Project kick-off: two-seat mini submarine with a manipulator arm

A small marine survey firm has its own ship, and contracts for next season that divers can't reach. It needs a crewed observation submarine that can look closely at pipelines and wrecks, hover beside them and bring back samples. We build one boat a year.

What the customer needs:
- Two people down to 300 m, with up to 225 kg of crew and kit. Both must see ahead, to the sides and upward. Viewports need ASME PVHO-1 certificates.
- 1.5 knots for 4 hours with two lamps lit, and control while hovering, sideways and vertically too.
- An arm that lifts 20 kg and grips objects up to 125 mm across, from the seabed on which the boat rests. A fouled arm must never hold the boat down.
- A way up without any power, worked from inside, even with 20 kg in the arm, trim water aboard and the boat lying on a 20° slope.
- 72 hours of life support for two.
- A boarding opening of at least 450 mm. Crews board on the ship's deck.

What it must fit:
- The ship's crane takes 5.5 t, crew included. Expect swell.
- It travels in a standard container, with a door 2,340 mm wide and 2,280 mm high.
- The ship has a charger for 120 V batteries.
- It stands on deck at 40 °C and dives into water at 4 °C.

We are plate and tube fabricators with a machine shop. One boat can't carry the cost of press dies or injection moulds; wooden patterns and moulds folded from sheet are our limit. The aim is a building cost below 800,000 euros, bought equipment included.

Please come back with a layout, the main calculations and an honest list of what still needs testing.

The designer's answer:

**1. What the sea and the crane ask**

At 300 m the sea presses with 1,025 × 9.81 × 300 = 3.0 MPa. I aim at 4 t, but my sum of the pieces is nearer 4.3 t, or 4.6 t with the crew. I size the lifting gear for that, doubled for swell: 4,600 × 9.81 × 2 = 90 kN.

**2. A cabin with windows all round**

The cabin is a sphere 1,400 mm across with a 15 mm wall. Its membrane stress is 3.0 × 700 / (2 × 15) = 70 MPa. A cylinder of that diameter and wall would see 140 MPa and still need two ends.

The cost aim decides material and build: S355 plate, not titanium. Two pressed hemispheres would need dies, so six petals are dished in the press and two caps are spun.

Six acrylic domes stand at 60° round the equator, and a seventh is in the hatch. Each shows 550 mm outside; the clear opening behind it is 510 mm, and 430 mm in the hatch. Welding pulls the seats out of shape, so they are machined on the finished, stress-relieved sphere. The hatch passage is 510 mm. Two dogs, worked from either side, hold the hatch shut, and a torsion spring carries most of its weight.

**3. Weight low, buoyancy high**

Batteries in the cabin would take room and gas beside the crew. They go into two pods with their axes 180 mm above the ground, where twelve 30 kg blocks also steady the boat. Ten 12 V blocks in series match the ship's 120 V; the other two give 24 V. Six blocks in a row set each pod's length of 2,070 mm. Its tube, 310 × 8 mm, would buckle at about 210,000 / 3.64 × (8 / 151)³ = 8.6 MPa.

Two tanks above the pods each hold 40 L of regulating water and 59 L of ballast. A long plain tube of their size, 350 × 6 mm, would buckle at 2.4 MPa, so flanges and ribs keep it round.

Syntactic foam in seven skins forms the deck. Carving foam blocks wastes costly material, so the PVC skins are rotomoulded in sheet moulds and filled through a 50 mm hole.

**4. Hovering with five equal thrusters**

One large stern screw with a rudder would have no grip at a standstill. Five small thrusters do: two main, one lateral and two vertical in ducts. All share one design, which saves drawings and spares. Each gives 13.5 Nm at 900 rpm, or 1.27 kW, by direct drive. Oil at sea pressure fills them, so the shaft seals don't feel the depth.

**5. An arm that holds without brakes**

Hydraulics would add a pump and valves. A gearmotor on the lift axis would need a brake. Instead, two alike screw jacks (Tr12 × 2, self-locking) work the arm on levers.

| Axis | Needed | Available |
|---|---|---|
| Lift | 20 × 9.81 × 0.725 = 142 Nm, plus about 40 for the arm | 1.7 kN × 0.30 m, rated 500 Nm |
| Swing | 180 × sin 20° = 62 Nm on the slope | 1.7 kN × 0.133 m, rated 220 Nm |
| Wrist | 196 N held 50 mm off the axis: 10 Nm | 20 Nm |
| Grip | 196 N on the lower jaw | at least 310 N a jaw |

A jack's clutch slips at 2.1 kN; its thrust bearings take 6.5 kN. The 35 mm stainless spindle under the post sees 32 × 500,000 / (π × 35³) = 119 MPa at the lift's rated torque, and 150 MPa as its clutch slips; 316 yields at about 205 MPa.

The lift axis is 300 mm above the ground, so the tips touch it with the forearm 24° down; it goes to 43°. The grip uses a ball screw that runs back. Without current a spring is meant to open the claw.

**6. Coming up by hand**

Full regulating tanks and the claw's load make the boat up to 100 kg too heavy. A steel slab of 1,040 × 360 × 60 mm weighs about 175 kg and frees about 150 kg of lift. Eight turns of a wrench in the cabin release it. Four guides take its side load on a slope.

**7. Air, cables and bought parts**

- Two separate 25 L oxygen bottles at 200 bar hold 5 m³ each. Twelve soda lime charges of 3.5 kg make 42 kg.
- A 24 V, 100 Ah emergency battery runs fans and air monitor, 19 W in all.
- Four canisters aft hold contactor and motor controllers. Each cable into the cabin, a pod or a canister has a water-blocked gland of its own size. Each gas pipe into the cabin has a stop valve just inside the hull.
- The arm's leads hang in slack loops and unplug at a junction box at the bow.
- Domes, motors, bearings, seals, valves, lamps and sonar are bought, because next season leaves no time to develop them.

**8. Making one boat**

- Frames, lugs and brackets: laser-cut plate and sawn tube, welded. Sphere, tank fronts and frames are bolted together on shims of 0 to 6 mm, with lug holes drilled at the trial fit.
- Heads of pod covers and tanks: spun.
- Sealing faces of tanks and canisters: cut after welding.
- Jack, forearm and thruster housings: turned aluminium, stainless for the thruster barrels.
- Propellers and the iron trim weight: sand-cast. Blade edges are 3.6 mm thick, so that they fill.
- Claw: milled aluminium plates and jaws, laser-cut links.

**9. Assembly and service**

1. Weld the lower frame with pods and middle tank sections; bolt on the tank ends.
2. Weld, stress-relieve and machine the sphere; fit valves, cabin, hatch and domes.
3. Lower the sphere onto its struts, shim and bolt it.
4. Hang the drop weight; strap in the bottles.
5. Set on the deck frame with its canisters, weld the sphere's four upper lugs to suit it, with the domes shielded, bolt it down and weld its stern tube to the aft struts; then add bumpers, sonar and floats.
6. Fit thrusters and lamps, slide in the batteries, mount the arm, and run the cables and hoses.
7. Test every seal.

For service, batteries slide out on trays behind bolted covers, and the arm's spindle is held by a latch that can be drawn on deck.

**10. Check against the brief**

- 300 m: to be tested. The 70 MPa leaves out the stress round the openings. That, buckling of the sphere as built, and the canisters' flat, pierced lids must be calculated first.
- Viewports: not shown yet. Domes of 40 mm for 30 bar would fall just short of the 30.2 bar at 300 m. Ours are ordered with certificates for 31 bar; in proportion that asks for 40 × 31 / 30 = 41.3 mm, and they are 42 mm thick. Their maker must still confirm this thickness, or domes and seats must grow, and our own seats and rings still need their certificates.
- View: missed in part, and to be tested in a mock-up. Each of the crew has a front and a side window, and they share the hatch's. But the windows' clear openings end about 1,260 mm above the ground, and a seated adult's eyes come some 100 mm higher, so looking level means bending down. Lower seats that lean further back must bring the eyes well below that edge. Scrubbers, soda lime and emergency battery stand in their way, and the mock-up must show where these can go.
- 225 kg aboard: to be tested by weighing; the estimate allows 250 kg.
- 1.5 knots for 4 hours: probably missed, and to be tested. At full power the two main thrusters together take over 21 A. If 16 A are enough at this speed, they and two lamps (5 A together) use 84 of 100 Ah, and lead-acid gives less than its rating at this rate, about 80 Ah. All six lamps would cut the dive short. Larger blocks, chosen by their four-hour capacity at 4 °C, must make up for it, with longer pods and more foam.
- Hovering: to be tested. The lateral thruster sits 1.09 m ahead of the boat's centre; to stop it turning the boat, each main one must give 1.09 / 1.49 = 73% of its thrust, one ahead and one astern.
- 20 kg: met by calculation, with the wrist turned so that one jaw lies under the load. Friction alone may not hold it.
- 125 mm objects: met, 156 mm.
- Seabed reach: met, but the tips rise only about 260 mm above the ground.
- Samples: met in part. The claw carries one, and may drop it without current; a basket within its reach must be added.
- Fouled arm: missed in part. That the claw opens without current is to be tested. The arm itself can't be dropped from the cabin, so a rope caught round it could still hold the boat. The beam's end that carries the post must break away with it, forward and down, and part from swing jack and leads, by a release worked by hand through the hull, to be tested under pull with the arm in every position.
- Rise without power, on a slope: met by calculation, 150 kg against 100; the release is to be tested.
- 72 hours: met by estimate for oxygen, 96 hours from either bottle, and the battery, 100. Soda lime lasts 105 in a warm cabin, but absorbs less in the cold; its maker's figure for 4 °C must settle the number of charges.
- Boarding: met, 510 mm. Afloat, the hatch lies under water, so nobody can leave before the boat is on deck. Should the ship's crane fail, another must reach the boat within the 72 hours of life support; each dive plan has to name it.
- Crane: met by estimate at rest, 4.6 t. Not shown in swell: 90 kN stands against the crane's 54 kN, so the customer must say what it may lift in which swell. Larger battery blocks, longer pods and more foam come on top, out of the 0.9 t in hand. On the eye alone the boat hangs 12° bow down, so it comes with a three-legged bridle. The eye then carries about three quarters of the 90 kN, on a shackle rated at 8.5 t (83 kN), which is enough while that leg leans less than 35°; a heavier boat needs a new sum.
- Container door: met, 2,064 × 2,075 mm. That leaves 205 mm of height for a trolley.
- 120 V charging: met, up to 20 A. Against hydrogen, the ship must blow 30 L/min of air through each pod meanwhile; the customer has yet to confirm that it can. The two blocks for 24 V have a charger of their own, which comes with the boat and plugs into a socket in the cabin.
- 4 to 40 °C: to be tested. The jacks' bladders are sized for 45 °C.
- Cost: not costed; prices and shop hours must be added up before release. Plate hull, lead-acid batteries, alike thrusters and bought equipment serve it. Seven float moulds for one boat work against it.

The arm release, the sample basket, the larger batteries with their longer pods and foam, and the lower seats aren't in the model that follows yet. They hold up its release, and so do the viewports' certificates and the open sums above.

design.py (build123d, millimetres) builds the pieces and their assembly, and ends with product, the parts list, where each made piece names the folder of its shop programs. Its other words: bodies: what moves as one, the first standing still; joins: how the copies of a body hold; joints: a tree, each at 0 in the pose drawn; stops: copies that meet at the end of a range; loops: pins that close a linkage; couples: gears, screws, belts and cables; springs: their two ends; cables: drawn only; order: each copy with the way it comes from, and how far; show: about six seconds of the product at work; carries: the load of its use; yearly: how many are made in a year; spec: the ratings, loads, sizes and flows of such a product; drives: what moves each axis; tools: tool points with their payload; balances: it walks, flies, swims or balances. Part 1 of 7:

FILE: design.py
"""A two-seat submersible for 300 m, with five thrusters and an electric arm. The bow is toward -y, starboard toward -x."""

import math
from collections import defaultdict, namedtuple
from contextlib import contextmanager
from functools import cache

from build123d import *


SIDES = STARBOARD, PORT = -1, 1
ROOT_GAP = 0.2  # between pieces that are welded
GRIP = 0.03  # dowels and bushes are this much larger than their holes
SHIM_T = 3  # between two weldments that are bolted together: a pack of 0 to 6, chosen at the trial fit
SPOT_D, SPOT_DEPTH = 20, 1.5  # the flat under a gland on a round wall

# Pressure hull; heights of seats and rings are measured from the sphere's centre
HULL_R, HULL_Z = 700, 1005
HULL_WALL = 15
BELT = 410  # seams between the petals and the caps
WINDOW_BEARINGS = range(30, 360, 60)
SEAT_D, PASSAGE_D = 640, 510
SEAT_FACE, SEAT_T = 669, 76
DOME_R, DOME_ANGLE, DOME_CENTRE = 476, 36, 280
DOME_WALL, DOME_LAND = 42, 3
RING_BORE, RING_T = 550, 12
RING_SCREWS, RING_PCD, RING_PHASE = 12, 600, 22
REBATE_DEPTH, SEAL_DEPTH = 8.4, 4  # for 5 mm cord, which the dome squeezes by 18 % and the hatch by 20 %
RING_GASKET_T = 3  # it keeps the ring on the dome as the acrylic grows and shrinks
HATCH_SEAT_FACE, HATCH_SEAT_T, HATCH_T, HATCH_BORE = 652, 56, 50, 430
HATCH_STEP_D, HATCH_STEP = 500, 5  # what is left of the plate inside the faced land
HATCH_SEAL_D, HATCH_SEAL_W = 565, 5.9
HATCH_LIFT = HATCH_SEAT_FACE + HATCH_T - SEAT_FACE
HINGE_Y, HINGE_Z, HINGE_X, HINGE_PIN_D, HINGE_T, HATCH_OPEN = -400, 700, 200, 25, 12, 100
LEAF_Z, LEAF_T, LEAF_EDGE = 658, 15, -338
HULL_BUSH_D, HULL_BUSH_L, HULL_BUSH_FLANGE = 30, 12, 3  # bronze bushes for the hinge pin and the release screw
CATCH_R, CATCH_ANGLE, CATCH_PIN_D, CATCH_THREAD, CATCH_STROKE, QUADRANT_R = 60, 105, 10, 20, 12, 78  # the plunger that holds the hatch open
BRIDLE_Y, BRIDLE_Z, BRIDLE_HOLE = -476, 705, 22  # for the two forward legs of the lifting bridle
STOP_Y, STOP_Z, STOP_D = -470.5, 630, 25
COIL_D, COIL_WIRE, COIL_L, COIL_LEG_L, ARBOR_D, ARBOR_BORE = 100, 16, 356, 90, 75, 26
DOG_X, DOG_T, DOG_W, DOG_REACH, DOG_TURN = 370, 20, 30, 78, 90
DOG_LEVER_L, DOG_LEVER_ANGLE = 160, -45
DOG_SCREW, DOG_SCREW_R, DOG_SCREW_L, DOG_FOOT_D, DOG_RAMP, DOG_GAP = 12, 62, 50, 28, 12, 13  # the screw sets each dog's pull, 5 mm either way
DOG_BOSS_D, DOG_BOSS_ENDS, DOG_STOP_R, DOG_STOP_D = 50, (548, 640), 19, 6
STEM_D, STEM_BORE, STEM_PIN_D, STEM_SQUARE, STEM_SQUARE_L = 25, 25.1, 8, 17, 20  # the shafts through the hull
CABIN_VALVE_WAYS = [Vector(side * 258, -258, 597).normalized() for side in SIDES]  # relief valve and equalising valve
PENETRATOR_D, PENETRATOR_PCDS = 120, {4: 70, 5: 80}  # by the number of ports
# Two plates for cables under the seats; under the feet one for air and one for gauge lines and aerials, each with an oxygen line
PENETRATOR_WAYS = [Vector(side * x, y, z).normalized() for x, y, z in ((190, 70, -670), (235, -170, -637)) for side in SIDES]
BOSS_D, BOSS_BORE, BOSS_ENDS, RELEASE_THREAD, RELEASE_TOP = 70, 25.3, (-20, 45), 20, 585
COLLAR_D, COLLAR_L = 40, 20
EYE_Y, EYE_Z, EYE_R, EYE_T = 485, 2025, 50, 25
DOUBLER, DOUBLER_LEAN = (380, 240, 15), 41  # under the lifting eye, between the hatch seat and the belt seam
GUSSET_T, GUSSET_REACH, GUSSET_TOP = 12, 160, 920
BOW_BOSS_L, BOW_BOSS_WAYS = 35, [Vector(0, -650, -260).normalized(), Vector(-110, -535, -440).normalized()]  # blind mounts for instruments

# Lugs: a pad on the sphere, a lug on the pad, and the strut's eye bolted to it
STRUT_Y, PIN_X, PIN_Z = 530, 295, 590
PIN_REACH = math.hypot(PIN_X, HULL_Z - PIN_Z)
PAD_D, PAD_T, PAD_REACH = 110, 10, 460
LUG_W, LUG_T, LUG_NOSE = 70, 15, 30
STRUT_EYE_T, STRUT_NECK, CAP_T = 20, 48, 5
FOOT_LUG_SIDES, FOOT_LUG_LIP, FOOT_LUG_NOSE = (-36, 62), 8, 22  # the four lower lugs lie across their struts: inboard and outboard of the bolt, and past it
FOOT_EYE_W, FOOT_EYE_R, FOOT_EYE_NOSE, FOOT_NECK = 96, 26, 23, 56
UPPER_PIN, UPPER_STRUT_Y = Vector(595, 365, 240), 130
DECK_PIN, DECK_LUG_H = Vector(305, 650, 1381), 60  # four bolts carry the cross tubes, and keep the struts from spreading the rails

# Frames
MAIN_D, BRANCH_D, TUBE_WALL, PLATE_T = 60, 50, 4, 10
TIE_Z, KEEL_TUBE_Y = 495, 470
BEAM_YS, BEAM_W, BEAM_H, BEAM_TOP, BEAM_HALF = (800, 1230), 50, 60, 600, 580
AFT_STRUT_X, AFT_STRUT_FOOT, OUTRIGGER_L = 305, 1520, 320
RAIL_X, RAIL_Z, RAIL_FRONT, RAIL_AFT = 970, 1390, -950, 1000
CROSS_Y, STERN_TUBE_Y, STERN_TUBE_HALF = 720, 1780, 700
BOW_BUMPER, STERN_BUMPER = Vector(RAIL_X, -1318, 1615), Vector(860, 1985, 1600)
BEARER_X, BEARER_W, BEARER_Z = 700, 140, RAIL_Z + BRANCH_D / 2
HAND_RAIL_D, HAND_RAIL_R, HAND_RAIL_X, HAND_RAIL_YS, HAND_RAIL_Z, HAND_RAIL_FOOT = 45, 75, 690, (-690, 190), 1885, 1700
RAIL_FOOT_W, RAIL_FOOT_T, STRAP_SCREW_RISE = 70, 6, 30  # hand rail and bow strap come off with two nuts and a screw
BUMPER_LUG_T, BUMPER_BOLTS = 8, [(-48, 10), (0, -54), (48, 10)]
SEAM_STRIP_Y, SEAM_STRIP_W, SEAM_STRIP_T, SEAM_STRIP_LOW = -759, 12, 4, 1590
TIE_ROD_D, TIE_ROD_R, TIE_ROD_THREAD, TIE_ROD_LAP, TIE_ROD_CRANK = 8, 16, 45, 40, 14
TIE_BRACKET_W, TIE_BRACKET_LOW, TIE_BRACKET_FOLDS = 26, 1385, [107, (90, 4), 28]
STRAP_W, STRAP_T, STRAP_POST_Y, STRAP_BAR_Y, STRAP_PAD_ANGLE = 45, 8, -900, -935, 30

# Battery pods
POD_X, POD_Z, POD_D, POD_FRONT, POD_L = 705, 180, 310, -790, 2070
POD_WALL, POD_SPIGOT, POD_SPIGOT_PLAY = 8, 8, 2
POD_SEAL_D, POD_SEAL_W, POD_SEAL_DEPTH = 303.6, 5.2, 3.1  # a face groove for 4 mm cord
POD_BORE = POD_D - 2 * POD_WALL
POD_PAD_T, POD_PAD_W, POD_PAD_Y, POD_PAD_ANGLES = 5, 150, 505, (-25, 70)  # under the struts and keel tubes; degrees above inboard
POD_PAD_D = POD_D + ROOT_GAP + 2 * POD_PAD_T
POD_FLANGE_D, POD_FLANGE_T, POD_COVER_T, POD_PCD = 350, 25, 10, 322
POD_HOLE_DEPTH = 21  # of the blind holes for the cover's bolts
POD_PORTS = (1860, 1930, 1790, 1720, 2025)  # main cable, auxiliary cable, relief valve, purge inlet and purge outlet
POD_BOSS, MAIN_BOSS = (40, 8, 25, 20), (45, 8, 25, 25)  # diameter, rise, length, thread
SKID_W, SKID_FRONT, SKID_L, SKID_TAB_T = 90, -750, 2020, 6
SKID_TABS, SKID_BOLT_Z, SKID_TAB_FOOT, SKID_PLATE_T = range(50, 2000, 640), 11, 2, 4
TOW_LUG_YS, CLAW_REST_Z = (-620, 440), 177
BATTERY, BATTERY_PAD_T, TRAY_PAD_W, BATTERIES = (172, 215, 330), 6, 24, 6  # the foam pads take up the cases' 2 mm of scatter, and their swelling
BATTERY_PITCH = BATTERY[2] + BATTERY_PAD_T
TRAY_T, TRAY_W, TRAY_L, TRAY_BOLT = 3, 178, 2098, (BATTERIES * BATTERY_PITCH + BATTERY_PAD_T) / 2 + 4
BATTERY_BAR_T, BAR_UNITS = 8, {"Hydrogen catalyst": (0, (24, 150, 24), 85), "Hydrogen sensor": (840, (24, 50, 22), 35)}  # on the battery bar: place, size and feet

# Dished heads: diameter, depth, knuckle radius, straight skirt, wall
Head = namedtuple("Head", "d depth knuckle skirt wall")
POD_HEAD, TANK_HEAD, CROSS_HEAD = Head(290, 70, 45, 5, 6), Head(350, 130, 115, 45, 6), Head(200, 60, 40, 15, 5)

# Ribbed tanks: regulating water in the nose, ballast behind it, and two dry sections
TANK_X, TANK_Z, TANK_FRONT, TANK_JOINTS, TANK_AFT = 772, 525, -565, (390, 1000), 1365
TANK_D, TANK_WALL = TANK_HEAD.d, TANK_HEAD.wall
RIB_D, RIB_PITCH, FIRST_RIB = 374, 120, -540
FULL_RIBS, CUT_RIBS = (0, 3, 4, 5, 6, 7, 9, 10), (1, 2, 11, 12)
TANK_FLANGE_D, TANK_FLANGE_T, TANK_PCD, TANK_SCREWS = 392, 12, 372, 8
TANK_SEAL_D = 344.6  # a face groove like the pods'
TANK_PAD, TANK_PAD_X, TANK_PAD_Z, TANK_PAD_PITCH = (30, 90, 20), 572, 533, 62  # the front section is bolted to a pad behind its web
BULKHEAD_YS, BULKHEAD_T = (-250, 434), 25  # 40 L of regulating water lie before the first, and 59 L of ballast between the two
TANK_BOSS, DIP_D, DIP_L = (30, 3, 18, 16), 20, 317  # a boss: diameter, rise, length, thread
TANK_FITTINGS = {"valve": (TANK_BOSS[0], -375, -16), "cock": (TANK_BOSS[0], -150, 13), "air": (TANK_BOSS[0], -470, -45),
                 "vent": (TANK_BOSS[0], -505, -14), "elbow": (45, 335, 15), "flood port": (40, 120, 180)}  # hole, y, degrees outboard of the top
VALVE_Z, VALVE_BODY, VALVE_BODY_Y, VALVE_PLATE = 57, (28, 116, 66), 36, (4, 226, 86)  # above its boss; each size is across, along and high
VALVE_MOTOR_D, VALVE_MOTOR_L, VALVE_MOTOR_Y, VALVE_GLAND_L = 76, 56, -60, 30
ELBOW_D, ELBOW_R = TANK_FITTINGS["elbow"][0], 85
ELBOW_PATH = [(0, 0, TANK_D / 2 - 12), (0, 0, 228), (-95, 0, 268)]

# Bow tank, junction box, canisters, bottles and weights
CROSS_TANK_Y, CROSS_TANK_Z, CROSS_TANK_L = -385, 290, 900
FILL_D, FILL_WALL, FILL_R, FILL_AT = 25, 4, 45, Vector(432, -595, 127)
FILL_PATH = [FILL_AT, Vector(FILL_AT.X, CROSS_TANK_Y, FILL_AT.Z), Vector(FILL_AT.X, CROSS_TANK_Y, 197)]
CAN_D, CAN_WALL, CAN_L, LID_D, LID_T = 220, 6, 610, 240, 15
MOUTH_T, MOUTH_BORE, LID_PCD, LID_SPIGOT, LID_PLAY = 18, 190, 222, 5, 2  # the ring that a lid is screwed to
LID_SEAL_D, LID_SEAL_W, LID_SEAL_DEPTH = 199.5, 4, 2.3  # a face groove for 3 mm cord
CANISTERS = [(side * 140, y) for side in SIDES for y in (1080, 1430)]
CAN_BAND_W, CAN_BAND_T, CAN_BAND_Z = 20, 3, 935
CAN_GLANDS = [(side * x, y) for side in SIDES for x, y in ((58, -44), (66, 0), (58, 44))]
CAN_CABLES = [(18, 9, 18, 18, 9, 9), (18, 7, 7, 9, 9, 18), (7, 7, 9, 0, 7, 18), (9, 9, 18, 18, 7, 7)]  # the cable in each gland of each canister
BOX_Y, BOX_Z, BOX_L, BOX_NOSE_L = -630, 325, 230, 50
BOX_NOSE_T = 18
BOX_TERMINALS_X, BOX_TERMINALS_FEET, RESISTOR, RESISTOR_FEET = 40, 40, (16, 50, 16), 32  # on the inside of its lid
BOX_PLUGS = [(70 * math.cos(math.radians(a)), 70 * math.sin(math.radians(a))) for a in (100, 140, 180, 220, 260)]
BOTTLE_D, BOTTLE_FRONT, BOTTLE_L, OXYGEN_X = 210, 650, 900, 445
AIR_X, BOTTLE_BAND_GAP, BOTTLE_BOLT_R = 385, 6, 124  # the air bottles leave room to draw the canisters' lids
TRIM_R, TRIM_WALL, TRIM_L, TRIM_Y, TRIM_BOLT_Y, TRIM_EYE_Z = 135, 67, 484, -640, 96, 22
TRIM_BEVEL_W, TRIM_BEVEL_H, TRIM_LAND, TRIM_DRAFT = 14, 32, 7, 2
DROP_WEIGHT, DROP_BEARER_X = (1040, 360, 60), 300
GUIDE_W, GUIDE_PLAY, WEIGHT_NUT, NUT_SCREW_X = 50, 1.5, (110, 40, 16), 38

# Floats: syntactic foam under a skin
DECK_LOW, DECK_TOP, DECK_X = BEARER_Z + PLATE_T, 1810, 935
NOSE_R = (DECK_TOP - DECK_LOW) / 2
DECK_NOSE, DECK_SEAM, DECK_CREASE, DECK_STERN, STERN_X = -1285, -780, 955, 1790, 830
FLOAT_GAP, FLOAT_EDGE, SKIN = 3, 14, 5
# g/cm3: 63 % macrospheres of 0.27 in microsphere resin of 0.57; the stern floats have few macrospheres, which trims the boat level
FOAM_DENSITY = {"bow": 0.38, "side": 0.38, "top": 0.38, "stern": 0.5}
COAMING_TOP, COAMING = 1925, [(570, -650), (415, 890)]
WELL, WELL_FLARE = [(400, -520), (400, 250), (130, 640)], [(690, DECK_LOW), (380, 1625)]
DUCT_D, DUCT_WALL, DUCT_L, BOW_DUCT = 320, 3, 300, (275, -1030)
STERN_DUCT = (-430, 1400)
ANODE_BOLT, BOW_BOLT, COAMING_BOLTS = (670, -953), (60, -1040), [(465, -552), (170, 800)]
AERIAL_AT, SHACKLE_LEAN, RAIL_POST_X = (-390, 925), 26.8, 390
SIDE_BOLTS, STERN_BOLTS = [(BEARER_X, -400), (BEARER_X, 260)], [(BEARER_X, 1150), (BEARER_X, 1700), (100, 1680)]
FILLER_D, FILLERS = 50, {"bow": (520, -870), "side": (820, 100), "stern": (700, 1400), "top": (462, -200)}  # in the undersides
DUCT_BOLT_R, WHIP_L = 185, 600
HAND_WHEEL, CAGE_WHEEL, WHEEL_WALL, WHEEL_SPOKES, WHEEL_RIB = (138, 22), (152, 32), 3.5, 6, 5  # across and high
BEACON_W, BEACON_Z, BEACON_NOSE_D, BEACON_LS = 50, 42, 36, (45, 105, 130)  # its neck, body and nose end so far from its tab

# Thrusters; z runs from the middle of the barrel toward the propeller
BARREL_D, BARREL_HALF, NOSE_L, NOSE_ROUND, TAIL_L = 140, 112, 85, 58, 78
BARREL_BORE, BARREL_SEAT, BARREL_SPIGOT = 128, 130, 16
TIE_SCREWS, TIE_PCD = 3, 110
STATOR_L, ROTOR_D, SHAFT_D, SHAFT_BODY_D, PROP_SEAT_D = 120, 70, 20, 25, 16
THRUST_BEARING, BEARING_SEATS = (20, 47, 14), (-96, 130)  # 6204
WAVE_SPRING = (46.6, 40, 3)  # behind the nose bearing, whose outer ring slides in its seat
PROP_Z, HUB_L, HUB_R, HUB_TIP_R, PROP_BLADES = 192, 52, 45, 16, 5
PROP_SLOT = (46, 5.2, 9)  # for the drive pin
BLADE = [(30, 34, 42, 9), (60, 40, 32, 8), (100, 52, 22, 6.5), (143, 56, 16, 5)]  # radius, chord, angle, thickness
BLADE_EDGE = 3.6  # thick enough to fill in sand
BAND_W, BAND_T, BAND_BOLT_R, BAND_BOLTS, HANGER_T = 50, 3, 98, (-13, 13), 8
BAND_GAP = 4  # the bolts draw it shut, and clamp the hanger to the inboard foot
HANGER_Y = BAND_GAP / 2 + BAND_T + HANGER_T / 2
LAP_EAR, LAP_BOLT_HEIGHT = 78, 68  # the lateral band closes on its face, by two upright ears; above the barrel's axis
BELLOWS_D, BELLOWS_L, SEA_HOLE = 40, 54, 5  # as filled at 20 C: 20 ml in hand for cold and depth, 40 ml for heat
LATERAL_AT, MAIN_AT, VERTICAL_Z = (-675, -850, 1218), (745, 610, 1130), 1541

# Lamps and sonar
LAMP_HOOD = (-30, 120, 66), (65, 132, 140)  # back and mouth: place, width and height
LAMP_EAR, LAMP_TAB_L, LAMP_TAB_T = Vector(78, 60, 0), 160, 6
SONAR_Y, PINGER_Y, PINGER_D, PINGER_R = -808, -935, 14, 28
SONAR_PLATE, SONAR_BOLT_X = (116, 8, 250), 108  # the sonar comes off from below
SONAR_SCREWS = [Vector(side * 48, 0) for side in SIDES]
TEE_AT, TEE_ANGLE, TEE_SOCKET = Vector(27, PINGER_Y, 1361), 30, 14
TEE_RUN = Vector(math.cos(math.radians(TEE_ANGLE)), 0, math.sin(math.radians(TEE_ANGLE)))
PINGER_PATH = [TEE_AT - TEE_RUN * TEE_SOCKET, TEE_AT - TEE_RUN * 95, Vector(5, PINGER_Y, 1225)]

# Cabin
FLOOR_Z, FLOOR_T, SEAT_X, SEAT_W = 470, 6, 192, 330
CABLE_HOLES = {-260: 110, 160: 50}  # place along the boat, and diameter
SEAT_OPENING, FOOT_OPENING = (SEAT_X, 70, 200), (245, -170, 170)  # over the penetrators: place and diameter
FLOOR_TOP = FLOOR_Z + FLOOR_T
CONSOLE_W, CONSOLE_T, CONSOLE_FRONT = 300, 3, -370
CONSOLE_FOLDS = [22, (90, 3), 210, (-110, 3), 210, (-70, 3), 138.18, (90, 3), 22]
BOARD, BOARD_RISE, BOARD_HOLES = (200, 110, 1.6), 12, [(x, y) for x in (-94, 0, 94) for y in (-49, 49)]
BOARD_MOTORS, BOARD_TERMINAL_Y = {"SWING": -66, "LIFT": -22, "WRIST": 22, "GRIP": 66}, 43  # J3 to J6 at one edge, and their switches' J7 to J10 at the other
BOARD_INLET_X, BOARD_SUPPLY_Y, BOARD_STOP_Y = -93, 28, -33  # J1 and J2
SCRUBBER_AT, SCRUBBER_FEET = (146, 304), 80
RESERVE, RESERVE_Y, RESERVE_FEET = (144, 150, 500), 330, 85  # the emergency battery
RACK_Z, RACK_INNER, RACK_ANGLES = 640, 455, (1, 103)  # a shelf on each side behind the seats; degrees from astern
REFILL_D, REFILL_L, REFILLS, BREATHING_SET_L, STOW_R, STOW_PITCH, STOW_STUD = 132, 300, 5, 170, 505, 15.5, 8  # each shelf has five refills and a breathing set
REGULATOR_ANGLE, REGULATOR_HOLE, REGULATOR_L, OXYGEN_HOLE = 98, 16, 40, (350, -95)
TERMINALS, TERMINALS_Y, TERMINALS_FEET = (36, 200, 45), -168, 110
FACIA_Z, FACIA_H, FACIA_FOLDS = 620, 530, [35, (90, 3), 148, (90, 3), 35]  # the instrument panel stands on the console, between the front windows
FACIA_BOLTS, FACIA_PORT, AIR_GAUGE_AT = [(x, y) for x in (-55, 55) for y in (15, 55)], (0, 35), (0, 135)
INSTRUMENT_W, INSTRUMENTS = 120, {"Air monitor": (215, 50, 90), "Radio": (280, 45, 110), "Telephone": (345, 50, 110), "Sonar display": (450, 110, 70)}  # place up the panel, height, depth
WRENCH_L, WRENCH_D, WRENCH_CLIPS = 250, 14, (-60, 60)

# Arm: the post swings about z; the forearm lifts about a level axis through it
POST_Y, LIFT_Z, DROOP = -945, 300, 6
SWING_RANGE, LIFT_RANGE = (0, 90), (-37, 3)
ARM_BEAM_W, ARM_BEAM_H, ARM_BEAM_TOP, ARM_BEAM_FRONT, SOCKET_W = 60, 40, 198, -975, 40
ARM_BEVEL_R, LATCH_DROP = 24, 15  # the beam is bevelled at 45 degrees outside this radius, and the latch ends below its top, so that the lowered forearm passes over both
SOCKET_FOLDS = [41, (90, 15), 101, (90, 15), 41]
SPINDLE_D, SPINDLE_DEPTH, SPINDLE_FILLET, POST_BUSH_D, POST_BUSH_FLANGE = 35, 36, 2, 41, 52
POST_D, POST_FOOT, POST_TOP, POST_FLANGE_D, POST_FLANGE_T, POST_PCD = 80, 245, 362, 104, 8, 92
MAST_D, MAST_KNEE, TRUNNION = 75, 447, Vector(-268, POST_Y, 530)
LEVER_R, LEVER_ANGLE, LEVER_Z, LEVER_T = 200, 45, 450, 8
SWING_PIVOT = Vector(POD_X, -850, LEVER_Z)
FORK_GAP, FORK_T, FORK_REACH, FORK_W = 110, 6, 62, 84
FORK_RIB_T, FORK_RIB_L, FORK_RIB_Y = 5, 42, 14
CHEEK_GAP, CHEEK_T, CHEEK_W = 82.6, 8, 44
LIFT_EYE = Vector(102, 0, 357)  # in the forearm's frame
SWING_RAM_OUT, LIFT_RAM_OUT = 46, 62  # from the barrel to the clevis pin
CLAMP_WALL, CLAMP_T, CLAMP_SLIT, CLAMP_SCREW = 5, 20, 5, 16  # the screw lies this far from the bore

# Screw jacks; z runs out along the ram from the barrel's front face
JACK_D, JACK_L, JACK_CAP_L, RAM_D = 75, 630, 68, 20
JACK_BORE, JACK_END_BORE, JACK_SEAT, JACK_THREAD, JACK_PITCH = 60, 52, 66, 64, 1.5
JACK_NOSE_L, JACK_BLOCK, JACK_BAND, JACK_END_L = 8, -400, 25, 45
RAM_BORE, RAM_L, PISTON_L, CLEVIS_L = 13, 350, 42, 40
RAM_TIP_D, RAM_TAPER = 18, 2.8  # the lead-in for the O-rings of the nose, which keeps the weld below them
RAM_VENT_D, RAM_VENT_FROM_BACK = 3, 25  # a cross hole behind the nose, by which oil passes in and out of the ram's bore
LEAD_D, LEAD_PITCH, JACK_BEARING = 12, 2, (12, 28, 8)  # Tr12 x 2 in a pair of 7001 angular contact bearings
JACK_MOTOR_PCD, KEY_W, KEY_TOP = 44, 4, 7.5  # DIN 6885 key on a 12 mm shaft
GUARD_D, GUARD_WALL, GUARD_FLANGE_D, GUARD_FLANGE_T, GUARD_PCD, GUARD_ROWS = 62, 2.5, 80, 8, 71, (20, 35, 50)
BLADDER_L, BLADDER_RIM, BLADDER_SEAT = 53, 2, 1.6  # as filled at 20 C with the ram in; the guard squeezes its rim by a fifth

# Forearm; z runs from the lift axis toward the claw
FOREARM_D, FOREARM_BACK, FOREARM_FRONT, FOREARM_CAP = 110, 82, 420, 14
FOREARM_SEAMS = (130, 185, 225, 262, 318)
FOREARM_BORE, FOREARM_SEAT, FOREARM_SPIGOT, FOREARM_STEP = 94, 96, 24, 12
FOREARM_HOLE_DEPTH = 12  # of the blind holes for the tube's screws
DIAPHRAGM_D, DIAPHRAGM_L = 72, 8  # as filled at 20 C with the claw shut: 27 ml in hand for claw, cold and depth, 23 ml for heat
WRIST_BEARING, WRIST_SEATS, WRIST_BULKHEAD = (50, 65, 7), (345, 400), 216  # 61810
WRIST_TAIL, GRIP_MOTOR_D, GRIP_MOTOR_L, ROD_D = 250, 32, 100, 16  # the motor is 42 long, and its gearhead with the thrust bearings 58
GRIP_SCREW_D, GRIP_LEAD = 6, 2  # a rolled ball screw

# Claw; x runs along the arm from the lift axis, y across the opening
CLAW_ROOT, CLAW_PIVOT, CLAW_TIP, CLAW_T, CLAW_PLATE_T = 429, 555, 725, 40, 6
NECK_L, NECK_W, PIVOT_YS = 36, 74, (49, 82)
LINK_L, LINK_W, LINK_T, LINK_SHUT, LINK_SWING = 57, 16, 4, -34, 88
CLAW_PIN_D, FINGER_SHAFT_D, FINGER_FLAT = 8, 12, 4
CRANK_L, CRANK_T, CRANK_PIN_D, YOKE_T = 34, 6, 6, 15
CLAW_SPRING_D, CLAW_SPRING_WIRE, YOKE_WASHER = 22, 2, (24, 8.4, 2)
CLAW_SCREWS = [(CLAW_ROOT + x, side * 15) for x in (10, 27) for side in SIDES]


# Sketches and frames

X, Y, Z = Vector(1, 0, 0), Vector(0, 1, 0), Vector(0, 0, 1)
CENTRE = Z * HULL_Z
UP = (Align.CENTER, Align.CENTER, Align.MIN)
FLIP = Rot(180, 0, 0)


def polar(r, degrees):
    return Vector(r * math.cos(math.radians(degrees)), r * math.sin(math.radians(degrees)))


def around(count, pcd, phase=0):
    return [polar(pcd / 2, phase + 360 * k / count) for k in range(count)]


def sided(point, side):
    return Vector(side * Vector(point).X, Vector(point).Y, Vector(point).Z)


def frame(origin, z=Z, x=None):
    return Plane(Vector(origin), x_dir=x, z_dir=z).location


def spot(place, *point):
    return (place * Pos(*point)).position


def heading(place, way):
    return spot(place, Vector(way)) - place.position


def outline(corners, plane=Plane.XY):
    """A face through corners (x, y); a corner (x, y, r) is reached by an arc of radius r, clockwise if r is positive."""
    edges = []
    for a, b in zip(corners, [*corners[1:], corners[0]]):
        start, end = Vector(*tuple(a)[:2]), Vector(*tuple(b)[:2])
        if isinstance(b, tuple) and len(b) == 3:
            sag = math.copysign(abs(b[2]) - math.sqrt(b[2] ** 2 - (end - start).length ** 2 / 4), b[2])
            edges.append(Edge.make_three_point_arc(start, (start + end) / 2 + Z.cross(end - start).normalized() * sag, end))
        else:
            edges.append(Edge.make_line(start, end))
    face = Face(Wire(edges))
    return plane * (face if face.normal_at().Z > 0 else -face)


def half(*corners):
    """The half section (r, z) of a turned piece."""
    return outline(corners, Plane.XZ)


def both_sides(corners):
    """A symmetric outline from its corners on the +x side."""
    return [*corners, *[(-x, y) for x, y in corners[::-1] if x]]


def rod(d, start, way, length, mode=Mode.ADD):
    add(Solid.make_cylinder(d / 2, length, Plane(Vector(start), z_dir=way)), mode=mode)


def drill(d, spots, way, depth, sink=0):
    """Holes from each spot along way, with a 90 degree countersink of diameter sink."""
    planes = [Plane(Vector(at), z_dir=way) for at in spots]
    add([Solid.make_cylinder(d / 2, depth, plane) for plane in planes], mode=Mode.SUBTRACT)
    if sink:
        add([Solid.make_cone(sink / 2, d / 2, (sink - d) / 2, plane) for plane in planes], mode=Mode.SUBTRACT)


def drill_radially(d, count, r, z, depth, phase=0):
    for at in around(count, 2 * r, phase):
        drill(d, [at + Z * z], -at, depth)


def radially(count, r, z, phase=0):
    return [frame(at + Z * z, at) for at in around(count, 2 * r, phase)]


def folds(moves, t):
    """Along the middle of a strip that starts at the origin toward +x: each point and heading. A move is a length, or (degrees to the left, inside radius)."""
    at, angle, stations = Vector(), 0, [(Vector(), 0)]
    for move in moves:
        if isinstance(move, tuple):
            turn = math.copysign(90, move[0])
            centre = at + polar(move[1] + t / 2, angle + turn)
            stations.append((centre - polar(move[1] + t / 2, angle + move[0] / 2 + turn), angle + move[0] / 2))
            angle += move[0]
            at = centre - polar(move[1] + t / 2, angle + turn)
        else:
            at += polar(move, angle)
        stations.append((at, angle))
    return stations


def strip(moves, t):
    """The edge view of a folded strip."""
    sides = [[at + polar(side * t / 2, angle + 90) for at, angle in folds(moves, t)] for side in SIDES]
    edges = [Edge.make_line(sides[0][k], sides[1][k]) for k in (0, -1)]
    for points in sides:
        k = 0
        for move in moves:
            edges.append(Edge.make_three_point_arc(*points[k:k + 3]) if isinstance(move, tuple) else Edge.make_line(*points[k:k + 2]))
            k += 2 if isinstance(move, tuple) else 1
    return Face(Wire(edges))


def band_folds(bore, t, gap, foot):
    """A clamp band round bore, whose two feet stand gap apart."""
    kink, land = 70, t + 1
    out = lambda a: t * 1.5 * (1 - math.cos(a)) + land * math.sin(a) + gap / 2 + t / 2 - (bore + t) / 2 * math.cos(a)
    for _ in range(20):
        kink -= out(math.radians(kink)) / (bore / 2) * 50
    return [foot, (-kink, t), land, (180 + 2 * kink, bore / 2), land, (-kink, t), foot]


def band_frame(moves, t=BAND_T):
    """Where a band's axis lies in its sketch; +x points to the feet."""
    start, angle = folds(moves, t)[4]
    return frame(start + polar(moves[3][1] + t / 2, angle + 90), Z, -X)


def band(moves, width, d, bolts):
    """bolts: how far each is from the axis, and along it."""
    with BuildPart() as p:
        extrude(strip(moves, BAND_T), width / 2, both=True)
        drill(d, [spot(band_frame(moves), r, -20, z) for r, z in bolts], heading(band_frame(moves), Y), 40)
    return p.part


Run = namedtuple("Run", "place length start end")


def run(a, b, before=None, after=None, cuts=(None, None)):
    """A straight tube from a to b, mitred to the tubes from before and to after, or cut by planes with the given normals."""
    way = (b - a).normalized()
    normals = [(a - before).normalized() + way if before else cuts[0] or way, (after - b).normalized() + way if after else cuts[1] or way]
    plane = Plane(a, z_dir=way)
    slopes = [tuple(math.degrees(math.atan(-n.dot(axis) / n.dot(way))) for axis in (plane.x_dir, plane.y_dir)) for n in normals]
    return Run(plane.location, (b - a).length, *slopes)


# Shapes that many pieces share


def ring(outer, bore, high, low=0):
    with BuildPart() as p:
        revolve(half((bore / 2, low), (outer / 2, low), (outer / 2, high), (bore / 2, high)), Axis.Z)
    return p.part


def ball(r, z=0):
    """A sphere about a point of the z axis; its seam lies below."""
    return Solid.make_sphere(r, Plane((0, 0, z), x_dir=-Z, z_dir=X))


def segment(r, z, low):
    """What lies of that sphere above the height low."""
    with BuildPart() as p:
        add(ball(r, z))
        split(bisect_by=Plane.XY.offset(low))
    return p.part


def knuckle(flat, r, z):
    """A disc on the height z, whose edge turns in with the radius r."""
    return Solid.make_torus(flat, r, Plane.XY.offset(z), 0, 90)


def bar(w, t, length, holes=(), r=0):
    """Flat stock from the origin along +x, t thick from z = 0; holes are (x, y, d)."""
    with BuildPart() as p:
        with BuildSketch() as s:
            Rectangle(length, w, align=(Align.MIN, Align.CENTER))
            if r:
                fillet(s.vertices().group_by(Axis.X)[-1], r)
        extrude(amount=t)
        for x, y, d in holes:
            drill(d, [(x, y, 0)], Z, t)
    return p.part


def sawn_tube(d, line, sockets=()):
    """A mitred tube. Sockets for branch tubes are (point on the axis, way), in the boat's frame."""
    local = line.place.inverse()
    with BuildPart() as p:
        add(ring(d, d - 2 * TUBE_WALL, line.length + 2 * d, -2 * d))
        for z, slopes, keep in ((0, line.start, Keep.TOP), (line.length, line.end, Keep.BOTTOM)):
            split(bisect_by=Plane((0, 0, z), z_dir=(*(-math.tan(math.radians(s)) for s in slopes), 1)), keep=keep)
        for at, way in sockets:
            drill(BRANCH_D, [spot(local, at)], heading(local, way), 3 * d)
    return p.part


def bent_tube(corners, radius, d, wall=0):
    with BuildPart() as p:
        with BuildLine() as line:
            FilletPolyline(*corners, radius=radius)
        with BuildSketch(Plane(Vector(corners[0]), z_dir=Vector(corners[1]) - Vector(corners[0]))):
            Circle(d / 2)
            if wall:
                Circle(d / 2 - wall, mode=Mode.SUBTRACT)
        sweep(path=line.wire())
    return p.part


def crown(head):
    """The radius of a torispherical head's crown, and the angle at which the knuckle begins."""
    flat = head.d / 2 - head.knuckle
    radius = (flat ** 2 + head.depth ** 2 - head.knuckle ** 2) / (2 * (head.depth - head.knuckle))
    return radius, math.asin(flat / (radius - head.knuckle))


def dished(head):
    """A head with its rim on z = 0."""
    radius, angle = crown(head)
    flat, centre = head.d / 2 - head.knuckle, head.skirt + head.depth - radius
    edge = polar(2 * radius, 90 - math.degrees(angle)) + Y * centre
    sector = half((0, centre), edge, (0, edge.Y))
    with BuildPart() as dish:
        add(ball(radius, centre))
        add(ball(radius - head.wall, centre), mode=Mode.SUBTRACT)
        revolve(sector, Axis.Z, mode=Mode.INTERSECT)
    with BuildPart() as p:
        add(knuckle(flat, head.knuckle, head.skirt))
        add(knuckle(flat, head.knuckle - head.wall, head.skirt), mode=Mode.SUBTRACT)
        revolve(sector, Axis.Z, mode=Mode.SUBTRACT)
        add([ring(head.d, head.d - 2 * head.wall, head.skirt), dish.part])
    return p.part


def spigot(d, z, way, length, groove, cord):
    """Corners along a spigot that starts at z: an O-ring groove at that distance, squeezing the cord by a fifth, and a lead-in."""
    r, width = d / 2 - 0.03, min(1.35 * cord, cord + 0.9)
    root = d / 2 - 0.8 * cord
    return [(a, z + way * b) for a, b in ((r, 0), (r, groove - width / 2), (root, groove - width / 2), (root, groove + width / 2), (r, groove + width / 2), (r, length - 1), (r - 1, length))]


def stepped_spigot(d, z, way, length, groove, cord, step):
    """The same, 2 mm larger as far as step, where the screws go in."""
    r, end = d / 2 - 0.03, z + way * (step - 0.5)
    return [(r + 1, z), (r + 1, end - way * 0.5), (r + 0.5, end), (r, end), *spigot(d, z, way, length, groove, cord)[1:]]


def stepped_mouth(d, step):
    """Radii and depths of its bore: the O-ring passes the screw holes free, and is squeezed by the ramp behind them."""
    return [(d / 2 + 1.5, 0), (d / 2 + 1, 1), (d / 2 + 1, step), (d / 2, step + 2.5)]


def gland_seat(at, depth):
    """A spot face and an M12 hole; at lies on the flat, with z out of it."""
    drill(SPOT_D, [at.position], heading(at, Z), 2 * SPOT_DEPTH)
    drill(12, [at.position], heading(at, -Z), depth)


# Standard parts

HEADS = {3: (5.5, 2.5), 4: (7, 3), 5: (8.5, 4), 6: (10, 5), 8: (13, 6), 10: (16, 8), 12: (18, 10)}  # cap head, key
HEXAGONS = {5: (8, 3.5, 4.7), 6: (10, 4, 5.2), 8: (13, 5.3, 6.8), 10: (16, 6.4, 8.4), 12: (18, 7.5, 10.8), 16: (24, 10, 14.8), 20: (30, 12.5, 18)}  # across flats, bolt head, nut


def hexagon(across, z=0):
    return outline(around(6, across / math.cos(math.pi / 6)), Plane.XY.offset(z))


@cache
def socket_screw(kind, d, length):
    head, key = HEADS[d]
    corners, top = {"cap": ([(d / 2, 0), (head / 2, 0), (head / 2, d)], d),
                    "button": ([(d / 2, 0), (0.875 * d, 0), (0.875 * d, 0.1 * d), (0.4 * d, 0.55 * d)], 0.55 * d),
                    "countersunk": ([(d / 2, -0.62 * d), (1.12 * d, 0)], 0),
                    "set": ([(d / 2, 0)], 0)}[kind]
    with BuildPart() as p:
        revolve(half((0, -length), (d / 2, -length), *corners, (0, top)), Axis.Z)
        extrude(hexagon(key if kind == "cap" else 0.55 * d, top), -0.4 * d, mode=Mode.SUBTRACT)
    return p.part


@cache
def hex_bolt(d, length):
    with BuildPart() as p:
        extrude(hexagon(HEXAGONS[d][0]), HEXAGONS[d][1])
        rod(d, (0, 0, 0), -Z, length)
    return p.part


@cache
def nut(d):
    with BuildPart() as p:
        extrude(hexagon(HEXAGONS[d][0]), HEXAGONS[d][2])
        Hole(d / 2)
    return p.part


@cache
def shoulder_screw(d, length, thread, stud):
    with BuildPart() as p:
        revolve(half((0, -length - stud), (thread / 2, -length - stud), (thread / 2, -length), (d / 2 - 0.02, -length), (d / 2 - 0.02, 0), (0.75 * d, 0), (0.75 * d, 5), (0, 5)), Axis.Z)
        extrude(hexagon(d / 2, 5), -4, mode=Mode.SUBTRACT)
    return p.part


@cache
def o_ring(bore, cord):
    """The round cord is drawn with eight sides"""
    with BuildPart() as p:
        revolve(half(*[at + X * (bore + cord) / 2 for at in around(8, cord / math.cos(math.pi / 8), 22.5)]), Axis.Z)
    return p.part


@cache
def gland(d, bore, length):
    r, top = 0.56 * d + 1.65, 0.75 * d + 13
    with BuildPart() as p:
        extrude(hexagon(d + 3), 3.5)
        revolve(half((0, -length), (d / 2, -length), (d / 2, 5.5), (r, 5.5), (r, top - 6), (d / 2, top), (0, top)), Axis.Z)
        Hole(bore / 2)
    return p.part


@cache
def lock_nut(d):
    across, height = HEXAGONS[d][::2]
    with BuildPart() as p:
        extrude(hexagon(across), height)
        revolve(half((0, height), (0.47 * across, height), (0.4 * across, height + 0.3 * d), (0, height + 0.3 * d)), Axis.Z)
        Hole(d / 2)
    return p.part


@cache
def welded_boss(d, rise, length, thread):
    """It gives a thin, round shell a flat face and a full thread; the shell's outside is on z = 0."""
    r, foot = d / 2 - ROOT_GAP / 2, rise - length
    with BuildPart() as p:
        revolve(half((thread / 2, foot), (r - 1, foot), (r, foot + 1), (r, rise), (thread / 2, rise)), Axis.Z)
    return p.part


@cache
def bearing_ring(size, which):
    bore, outer, width = size
    between = bore + 0.32 * (outer - bore)
    return ring(between, bore, width) if which == "inner" else ring(outer, between + 0.1, width)


@cache
def flanged_bush(bore, outer, length, flange, t, mouth=0):
    """The flange lies below z = 0; mouth is the chamfer of its bore."""
    lead = [(bore / 2, mouth - t)] if mouth else []
    with BuildPart() as p:
        revolve(half(*lead, (bore / 2 + mouth, -t), (flange / 2, -t), (flange / 2, 0), (outer / 2, 0), (outer / 2, length), (bore / 2, length)), Axis.Z)
    return p.part


@cache
def e_clip(groove, outer, t):
    with BuildPart() as p:
        add(ring(outer, groove, t))
        Box(outer, 0.85 * groove, 3 * t, align=(Align.MIN, Align.CENTER, Align.CENTER), mode=Mode.SUBTRACT)
    return p.part


# Pressure hull. Its seams are ground to a double V and welded right through; the edges are drawn square


CAP_ANGLE = math.acos((BELT + ROOT_GAP / 2) / (HULL_R - HULL_WALL))  # from the pole to a cap's rim


def hull_cap(low):
    with BuildPart() as p:
        add(segment(HULL_R, 0, low))
        add(ball(HULL_R - HULL_WALL), mode=Mode.SUBTRACT)
    return p.part


def spun_cap(hole):
    """Flat round its centre hole, where the tailstock holds it. Its rim is square to the plate, and opens the seam's V outward."""
    with BuildPart() as p:
        add(hull_cap(BELT))
        split(bisect_by=Plane.XY.offset(math.sqrt((HULL_R - HULL_WALL) ** 2 - hole ** 2 / 4) + HULL_WALL), keep=Keep.BOTTOM)
        drill(hole, [(0, 0, 0)], Z, HULL_R)
        reach = 2 * HULL_R
        revolve(half((0, 0), (reach * math.sin(CAP_ANGLE), reach * math.cos(CAP_ANGLE)), (0, reach)), Axis.Z, mode=Mode.INTERSECT)
    return p.part


@cache
def make_petal():
    """One sixth of the belt, with its window along z."""
    wedge = HULL_R * math.tan(math.pi / len(WINDOW_BEARINGS))
    with BuildPart() as p:
        add(hull_cap(400))
        extrude(half((0, ROOT_GAP), (wedge, HULL_R + ROOT_GAP), (-wedge, HULL_R + ROOT_GAP)), BELT, both=True, mode=Mode.INTERSECT)
        drill(SEAT_D + 2 * ROOT_GAP, [(0, 0, 0)], Z, HULL_R)
    return p.part


@cache
def make_top_cap():
    with BuildPart() as p:
        add(spun_cap(SEAT_D + 2 * ROOT_GAP))
        drill(DOG_BOSS_D, both_sides([(DOG_X, 0)]), Z, HULL_R)
        for way in CABIN_VALVE_WAYS:
            drill(POD_BOSS[0], [(0, 0, 0)], way, HULL_R + 1)
    return p.part


@cache
def make_bottom_cap():
    """Drawn crown up."""
    with BuildPart() as p:
        add(spun_cap(BOSS_D + 2 * ROOT_GAP))
        for way in PENETRATOR_WAYS:
            drill(PENETRATOR_D, [(0, 0, 0)], heading(FLIP, way), HULL_R + 1)
    return p.part


CONE_FOOT = DOME_CENTRE + PASSAGE_D / 2 / math.tan(math.radians(DOME_ANGLE))


def on_cone(z):
    """The radius of a window's conical seat at height z."""
    return (z - DOME_CENTRE) * math.tan(math.radians(DOME_ANGLE))


SEAL_REBATE_D = 2 * on_cone(SEAT_FACE)
SEAL_ROOM = REBATE_DEPTH * (1 + math.tan(math.radians(DOME_ANGLE)) - 1 / math.cos(math.radians(DOME_ANGLE)))  # the largest cord that the corner would take unsqueezed


def dome_seat(foot, bore):
    """A ring with the cone, seal rebate and screw holes for a dome. They and its face are cut last, on the finished and stress-relieved weldment."""
    rebate = SEAT_FACE - REBATE_DEPTH
    lip = [(bore / 2, CONE_FOOT)] if bore < PASSAGE_D else []
    with BuildPart() as p:
        revolve(half((bore / 2, foot), (SEAT_D / 2, foot), (SEAT_D / 2, SEAT_FACE), (SEAL_REBATE_D / 2, SEAT_FACE), (SEAL_REBATE_D / 2, rebate),
                     (on_cone(rebate), rebate), (PASSAGE_D / 2, CONE_FOOT), *lip), Axis.Z)
        drill(8, [at + Z * SEAT_FACE for at in around(RING_SCREWS, RING_PCD, RING_PHASE)], -Z, 22)
    return p.part


@cache
def make_window_seat():
    return dome_seat(SEAT_FACE - SEAT_T, PASSAGE_D)

@cache
def make_hatch_ring():
    with BuildPart() as p:
        add(dome_seat(SEAT_FACE - HATCH_T, HATCH_BORE))
        add(ring(HATCH_STEP_D, HATCH_BORE, SEAT_FACE - HATCH_T, SEAT_FACE - HATCH_T - HATCH_STEP))
    return p.part


@cache
def make_hatch_seat():
    with BuildPart() as p:
        add(ring(SEAT_D, PASSAGE_D, HATCH_SEAT_FACE, HATCH_SEAT_FACE - HATCH_SEAT_T))
        add(ring(HATCH_SEAL_D + HATCH_SEAL_W, HATCH_SEAL_D - HATCH_SEAL_W, HATCH_SEAT_FACE, HATCH_SEAT_FACE - SEAL_DEPTH), mode=Mode.SUBTRACT)
    return p.part


DOME_INNER = DOME_R - DOME_WALL
DOME_FOOT = DOME_CENTRE + DOME_INNER * math.cos(math.radians(DOME_ANGLE)) + DOME_LAND


@cache
def make_dome():
    """A spherical sector; the retaining ring bears on the flat round its rim."""
    with BuildPart() as p:
        revolve(half((0, DOME_FOOT), (on_cone(DOME_FOOT), DOME_FOOT), (on_cone(SEAT_FACE), SEAT_FACE), (0, SEAT_FACE)), Axis.Z)
        add(segment(DOME_R, DOME_CENTRE, SEAT_FACE))
        add(ball(DOME_INNER, DOME_CENTRE), mode=Mode.SUBTRACT)
    return p.part


@cache
def make_window_ring():
    with BuildPart() as p:
        add(ring(SEAT_D, RING_BORE, RING_T))
        drill(9, [at + Z * RING_T for at in around(RING_SCREWS, RING_PCD, RING_PHASE)], -Z, RING_T, sink=18)
    return p.part


@cache
def make_window_gasket():
    with BuildPart() as p:
        add(ring(SEAT_D, RING_BORE, RING_GASKET_T))
        drill(9, around(RING_SCREWS, RING_PCD, RING_PHASE), Z, RING_GASKET_T)
    return p.part


@cache
def make_hinge_leaf():
    reach = HINGE_X - HINGE_T / 2
    with BuildPart() as p:
        with BuildSketch():
            Polygon((-reach, LEAF_EDGE), (reach, LEAF_EDGE), (reach, -265), (-reach, -265), align=None)
            Circle(SEAT_D / 2 + ROOT_GAP, mode=Mode.SUBTRACT)
        extrude(amount=LEAF_T)
    return p.part


@cache
def make_hatch_lug():
    """With the hatch open, its tail meets the stop bar and the plunger drops into its quadrant. Drawn about the hinge, x aft and y up."""
    stop = Vector(STOP_Y - HINGE_Y, STOP_Z - HINGE_Z)
    angle = math.degrees(math.atan2(stop.Y, stop.X)) - HATCH_OPEN
    edge = polar(STOP_D / 2, angle - 90)
    with BuildPart() as p:
        with BuildSketch():
            Circle(32)
            add(outline([(0, -32), (LEAF_EDGE - HINGE_Y, LEAF_Z - HINGE_Z), (125, LEAF_Z - HINGE_Z), (125, -15), (0, 32)]))
            add(outline([edge, edge + polar(stop.length + 8, angle), edge + polar(stop.length + 8, angle) + polar(20, angle - 90), polar(32, angle - 110)]))
            add(outline([(0, 0), (QUADRANT_R, 0), (*tuple(polar(QUADRANT_R, CATCH_ANGLE + 5))[:2], -QUADRANT_R)]))
        extrude(amount=HINGE_T / 2, both=True)
        drill(HULL_BUSH_D, [Z * HINGE_T], -Z, 2 * HINGE_T)
        drill(CATCH_PIN_D + 1, [polar(CATCH_R, CATCH_ANGLE - HATCH_OPEN) + Z * HINGE_T], -Z, 2 * HINGE_T)
    return p.part


@cache
def make_hinge_bracket():
    """Drawn about the sphere's centre, x aft and y up. The pin's hole is reamed in line with the lugs', with the hatch clamped on its seat."""
    front, top = BRIDLE_Y - 30, HINGE_Z + CATCH_R + 25
    with BuildPart() as p:
        with BuildSketch():
            Polygon((STOP_Y - 25, 400), (HINGE_Y + 45, 500), (HINGE_Y + 30, HINGE_Z + 30), (HINGE_Y + 8, top), (HINGE_Y - 40, top), (front, BRIDLE_Z + 15), (front, STOP_Z), align=None)
            Circle(math.sqrt(HULL_R ** 2 - (HINGE_X + HINGE_T / 2 + 1) ** 2) + ROOT_GAP, mode=Mode.SUBTRACT)
        extrude(amount=HINGE_T / 2, both=True)
        drill(HINGE_PIN_D, [(HINGE_Y, HINGE_Z, HINGE_T)], -Z, 2 * HINGE_T)
        drill(STOP_D + 2 * ROOT_GAP, [(STOP_Y, STOP_Z, HINGE_T)], -Z, 2 * HINGE_T)
        drill(CATCH_THREAD, [Vector(HINGE_Y, HINGE_Z, HINGE_T) + polar(CATCH_R, CATCH_ANGLE)], -Z, 2 * HINGE_T)
        drill(BRIDLE_HOLE, [(BRIDLE_Y, BRIDLE_Z, HINGE_T)], -Z, 2 * HINGE_T)
    return p.part


CATCH_L = 42


@cache
def make_hatch_catch():
    with BuildPart() as p:
        extrude(hexagon(24), 8)
        revolve(half((0, -HINGE_T), (CATCH_THREAD / 2, -HINGE_T), (CATCH_THREAD / 2, 8), (9, 8), (9, CATCH_L), (0, CATCH_L)), Axis.Z)
        Hole(CATCH_PIN_D / 2 + 0.05)
    return p.part


@cache
def make_catch_pin():
    """With the hatch shut, its tip rides on the lug's quadrant."""
    r, tip, knob = CATCH_PIN_D / 2, -HINGE_T - 1, CATCH_L + CATCH_STROKE
    with BuildPart() as p:
        revolve(half((0, tip), (r - 1, tip), (r, tip + 1), (r, knob), (9, knob), (9, knob + 8), (16, knob + 12), (16, knob + 18), (0, knob + 20)), Axis.Z)
    return p.part


HINGE_HALF, HINGE_PLAY = HINGE_X + 1.5 * HINGE_T + 1, 0.06


@cache
def make_hinge_pin(play=HINGE_PLAY):
    r = (HINGE_PIN_D - play) / 2
    with BuildPart() as p:
        revolve(half((0, -HINGE_HALF), (r - 1, -HINGE_HALF), (r, 1 - HINGE_HALF), (r, HINGE_HALF - 1), (r - 1, HINGE_HALF), (0, HINGE_HALF)), Axis.Z)
        drill(8, [(0, 0, HINGE_HALF)], -Z, 22)
        drill(8, [(0, 0, -HINGE_HALF)], Z, 22)
    return p.part


@cache
def make_stop_bar():
    return ring(STOP_D, 0, HINGE_HALF + 4, -HINGE_HALF - 4)


COIL_LEG_Z = COIL_L / 2 - COIL_WIRE / 2 - 1
LEAF_CORNER = Vector(LEAF_EDGE - HINGE_Y, LEAF_Z - HINGE_Z)
COIL_LEG_ANGLE = math.degrees(math.atan2(LEAF_CORNER.Y, LEAF_CORNER.X) + math.acos((COIL_D + COIL_WIRE) / 2 / LEAF_CORNER.length))
# Where each leg leaves the coil, and its way: the stop bar's, then the leaf's
COIL_LEGS = [(polar(COIL_D / 2 + 0.05, angle) + Z * end * COIL_LEG_Z, polar(1, angle - end * 90)) for angle, end in ((180, -1), (COIL_LEG_ANGLE, 1))]


@cache
def make_hatch_spring():
    """The coil is drawn as a plain tube along z; one leg bears on the leaf's front edge, the other on the stop bar. Shutting the hatch winds it up 100 degrees, to 630 MPa."""
    with BuildPart() as p:
        add(ring(COIL_D + COIL_WIRE, COIL_D - COIL_WIRE, COIL_L / 2, -COIL_L / 2))
        for start, way in COIL_LEGS:
            rod(COIL_WIRE - 0.2, start, way, COIL_LEG_L)
    return p.part


@cache
def make_spring_arbor():
    reach = HINGE_X - HINGE_T / 2 - 0.4
    return ring(ARBOR_D, ARBOR_BORE, reach, -reach)


RING_TOP = SEAT_FACE + HATCH_LIFT + RING_GASKET_T + RING_T  # of the hatch's window ring
DOG_Z = RING_TOP + DOG_GAP
DOG_PIN_ZS = (DOG_BOSS_ENDS[0] - DOG_T / 2, DOG_Z + DOG_T / 2)
DOG_SEAL_ZS = (DOG_BOSS_ENDS[1] - 35, DOG_BOSS_ENDS[1] - 15)


def stem_boss(d, low, high):
    """Its ends lead the O-rings in."""
    r = STEM_BORE / 2
    return half((r + 0.8, low), (d / 2, low), (d / 2, high), (r + 0.8, high), (r, high - 2), (r, low + 2))


def stem(tip, top, seals, pins, turns=(0, 0)):
    """A shaft through the hull. It carries its two O-rings, so that no thread or hole passes through them; tip: the corners of its lower end."""
    r, root = STEM_D / 2, STEM_BORE / 2 - 2.4
    grooves = [corner for z in seals for corner in ((r, z - 1.95), (root, z - 1.95), (root, z + 1.95), (r, z + 1.95))]
    with BuildPart() as p:
        revolve(half(*tip, *grooves, (r, top), (0, top)), Axis.Z)
        with BuildSketch(Plane.XY.offset(top)):
            Circle(STEM_D)
            Rectangle(STEM_SQUARE, STEM_SQUARE, mode=Mode.SUBTRACT)
        extrude(amount=-STEM_SQUARE_L, mode=Mode.SUBTRACT)
        for z, turn in zip(pins, turns):
            drill(STEM_PIN_D - GRIP, [polar(STEM_D, turn - 90) + Z * z], polar(1, turn + 90), 2 * STEM_D)
    return p.part


@cache
def make_dog_boss():
    with BuildPart() as p:
        revolve(stem_boss(DOG_BOSS_D - ROOT_GAP, *DOG_BOSS_ENDS), Axis.Z)
        drill(DOG_STOP_D - GRIP, [(-DOG_STOP_R, 0, DOG_BOSS_ENDS[0])], Z, 12)
    return p.part


@cache
def make_dog_spindle():
    """The crew turns it by the lever, the deck hands by a spanner on its square."""
    low = DOG_BOSS_ENDS[0] - DOG_T - 2
    return stem([(0, low), (STEM_D / 2 - 1, low), (STEM_D / 2, low + 1)], DOG_Z + DOG_T + 2 + STEM_SQUARE_L, DOG_SEAL_ZS, DOG_PIN_ZS, (DOG_LEVER_ANGLE, 0))


@cache
def make_dog_sleeve():
    """It takes the sea's push on the spindle."""
    return ring(40, STEM_D + 0.4, DOG_Z - DOG_BOSS_ENDS[1])


@cache
def make_dog():
    """It lies along x, and carries its screw over the hatch's ring."""
    with BuildPart() as p:
        with BuildSketch() as s:
            Rectangle(DOG_REACH, DOG_W, align=(Align.MIN, Align.CENTER))
            fillet(s.vertices().group_by(Axis.X)[-1], 6)
            Circle(22)
            Circle(STEM_BORE / 2, mode=Mode.SUBTRACT)
        extrude(amount=DOG_T)
        drill(DOG_SCREW, [(DOG_SCREW_R, 0, DOG_T)], -Z, DOG_T)
        drill(STEM_PIN_D, [(0, -DOG_W, DOG_T / 2)], Y, 2 * DOG_W)
    return p.part


@cache
def make_dog_screw():
    """Its coned foot rides up the ring's edge and draws the hatch down 2 mm. It is set on the shut hatch, and locked by its nut."""
    r, foot = DOG_SCREW / 2, DOG_FOOT_D / 2
    rise = (foot - 4) * math.tan(math.radians(DOG_RAMP))
    with BuildPart() as p:
        revolve(half((0, 0), (4, 0), (foot, rise), (foot, 6), (r - 1.3, 6), (r - 1.3, 9), (r, 9), (r, DOG_SCREW_L - 1), (r - 1, DOG_SCREW_L), (0, DOG_SCREW_L)), Axis.Z)
    return p.part


@cache
def make_dog_lever():
    """Drawn in the spindle's frame. The ends of its notch meet the stop pin."""
    hub, play = DOG_BOSS_D / 2, DOG_STOP_D / 2
    ends = [(180 + DOG_LEVER_ANGLE + way * DOG_TURN / 2, way) for way in SIDES]
    first, last = ([polar(r, angle) + polar(play, angle + way * 90) for r in (10, 2 * hub)] for angle, way in ends)
    with BuildPart() as p:
        with BuildSketch():
            Circle(hub)
            with Locations(polar(DOG_LEVER_L / 2, DOG_LEVER_ANGLE)):
                SlotOverall(DOG_LEVER_L, 18, rotation=DOG_LEVER_ANGLE)
            add(outline([*first, polar(3 * hub, 180 + DOG_LEVER_ANGLE), *last[::-1]]), mode=Mode.SUBTRACT)
            Circle(DOG_STOP_R - play - 0.3)
            Circle(STEM_BORE / 2, mode=Mode.SUBTRACT)
        extrude(amount=DOG_T)
        drill(STEM_PIN_D, [polar(2 * hub, DOG_LEVER_ANGLE - 90) + Z * DOG_T / 2], polar(1, DOG_LEVER_ANGLE + 90), 4 * hub)
    return p.part


@cache
def make_equalising_valve():
    """Its spindle has a knob on each side of the hull."""
    with BuildPart() as p:
        extrude(hexagon(27), 8)
        revolve(half((0, -50), (8, -50), (8, -34), (4, -34), (4, -20), (10, -20), (10, 8), (5, 8), (5, 20), (16, 20), (16, 32), (0, 32)), Axis.Z)
    return p.part


HULL_VALVE_NIPPLE = frame((25, 0, 18), X)


@cache
def make_hull_valve():
    """An angle valve that shuts a pipe just inside the hull."""
    with BuildPart() as p:
        extrude(hexagon(19), 6)
        revolve(half((0, -16), (8, -16), (8, 6), (10, 6), (10, 28), (4, 28), (4, 34), (14, 34), (14, 42), (0, 42)), Axis.Z)
        rod(12, HULL_VALVE_NIPPLE.position, -X, HULL_VALVE_NIPPLE.position.X)
        drill(6, [(0, 0, -16)], Z, 37)
        drill(6.2, [HULL_VALVE_NIPPLE.position], -X, HULL_VALVE_NIPPLE.position.X)
    return p.part


@cache
def make_penetrator(ports):
    """z points out of the hull; the outer face stands 15 proud."""
    with BuildPart() as p:
        r = PENETRATOR_D / 2 - ROOT_GAP
        revolve(half((0, -25), (r - 1, -25), (r, -24), (r, 14), (r - 1, 15), (0, 15)), Axis.Z)
        drill(16, [at + Z * 15 for at in around(ports, PENETRATOR_PCDS[ports])], -Z, 40)
    return p.part


@cache
def make_release_boss():
    """The screw runs in a bronze bush at each end, and only its O-rings touch the stainless bore between them."""
    low, high = BOSS_ENDS
    steps = [(HULL_BUSH_D / 2 + 0.5, 0), (HULL_BUSH_D / 2, 0.5), (HULL_BUSH_D / 2, HULL_BUSH_L + 0.5), (BOSS_BORE / 2 + 0.6, HULL_BUSH_L + 0.5), (BOSS_BORE / 2, HULL_BUSH_L + 2)]
    with BuildPart() as p:
        revolve(half((BOSS_D / 2, low), (BOSS_D / 2, high), *[(r, high - z) for r, z in steps], *[(r, low + z) for r, z in steps[::-1]]), Axis.Z)
    return p.part


DROP_TOP = POD_Z - BRANCH_D / 2 - PLATE_T
RELEASE_FOOT, RELEASE_NECK = DROP_TOP - 3, DROP_TOP + WEIGHT_NUT[2] + 10
RELEASE_SEAL_ZS = (HULL_Z - HULL_R + 5, HULL_Z - HULL_R + 25)
COLLAR_ZS = (HULL_Z - HULL_R + BOSS_ENDS[0] - HULL_BUSH_FLANGE - COLLAR_L / 2 - 0.5, HULL_Z - HULL_R + BOSS_ENDS[1] + HULL_BUSH_FLANGE + COLLAR_L / 2)
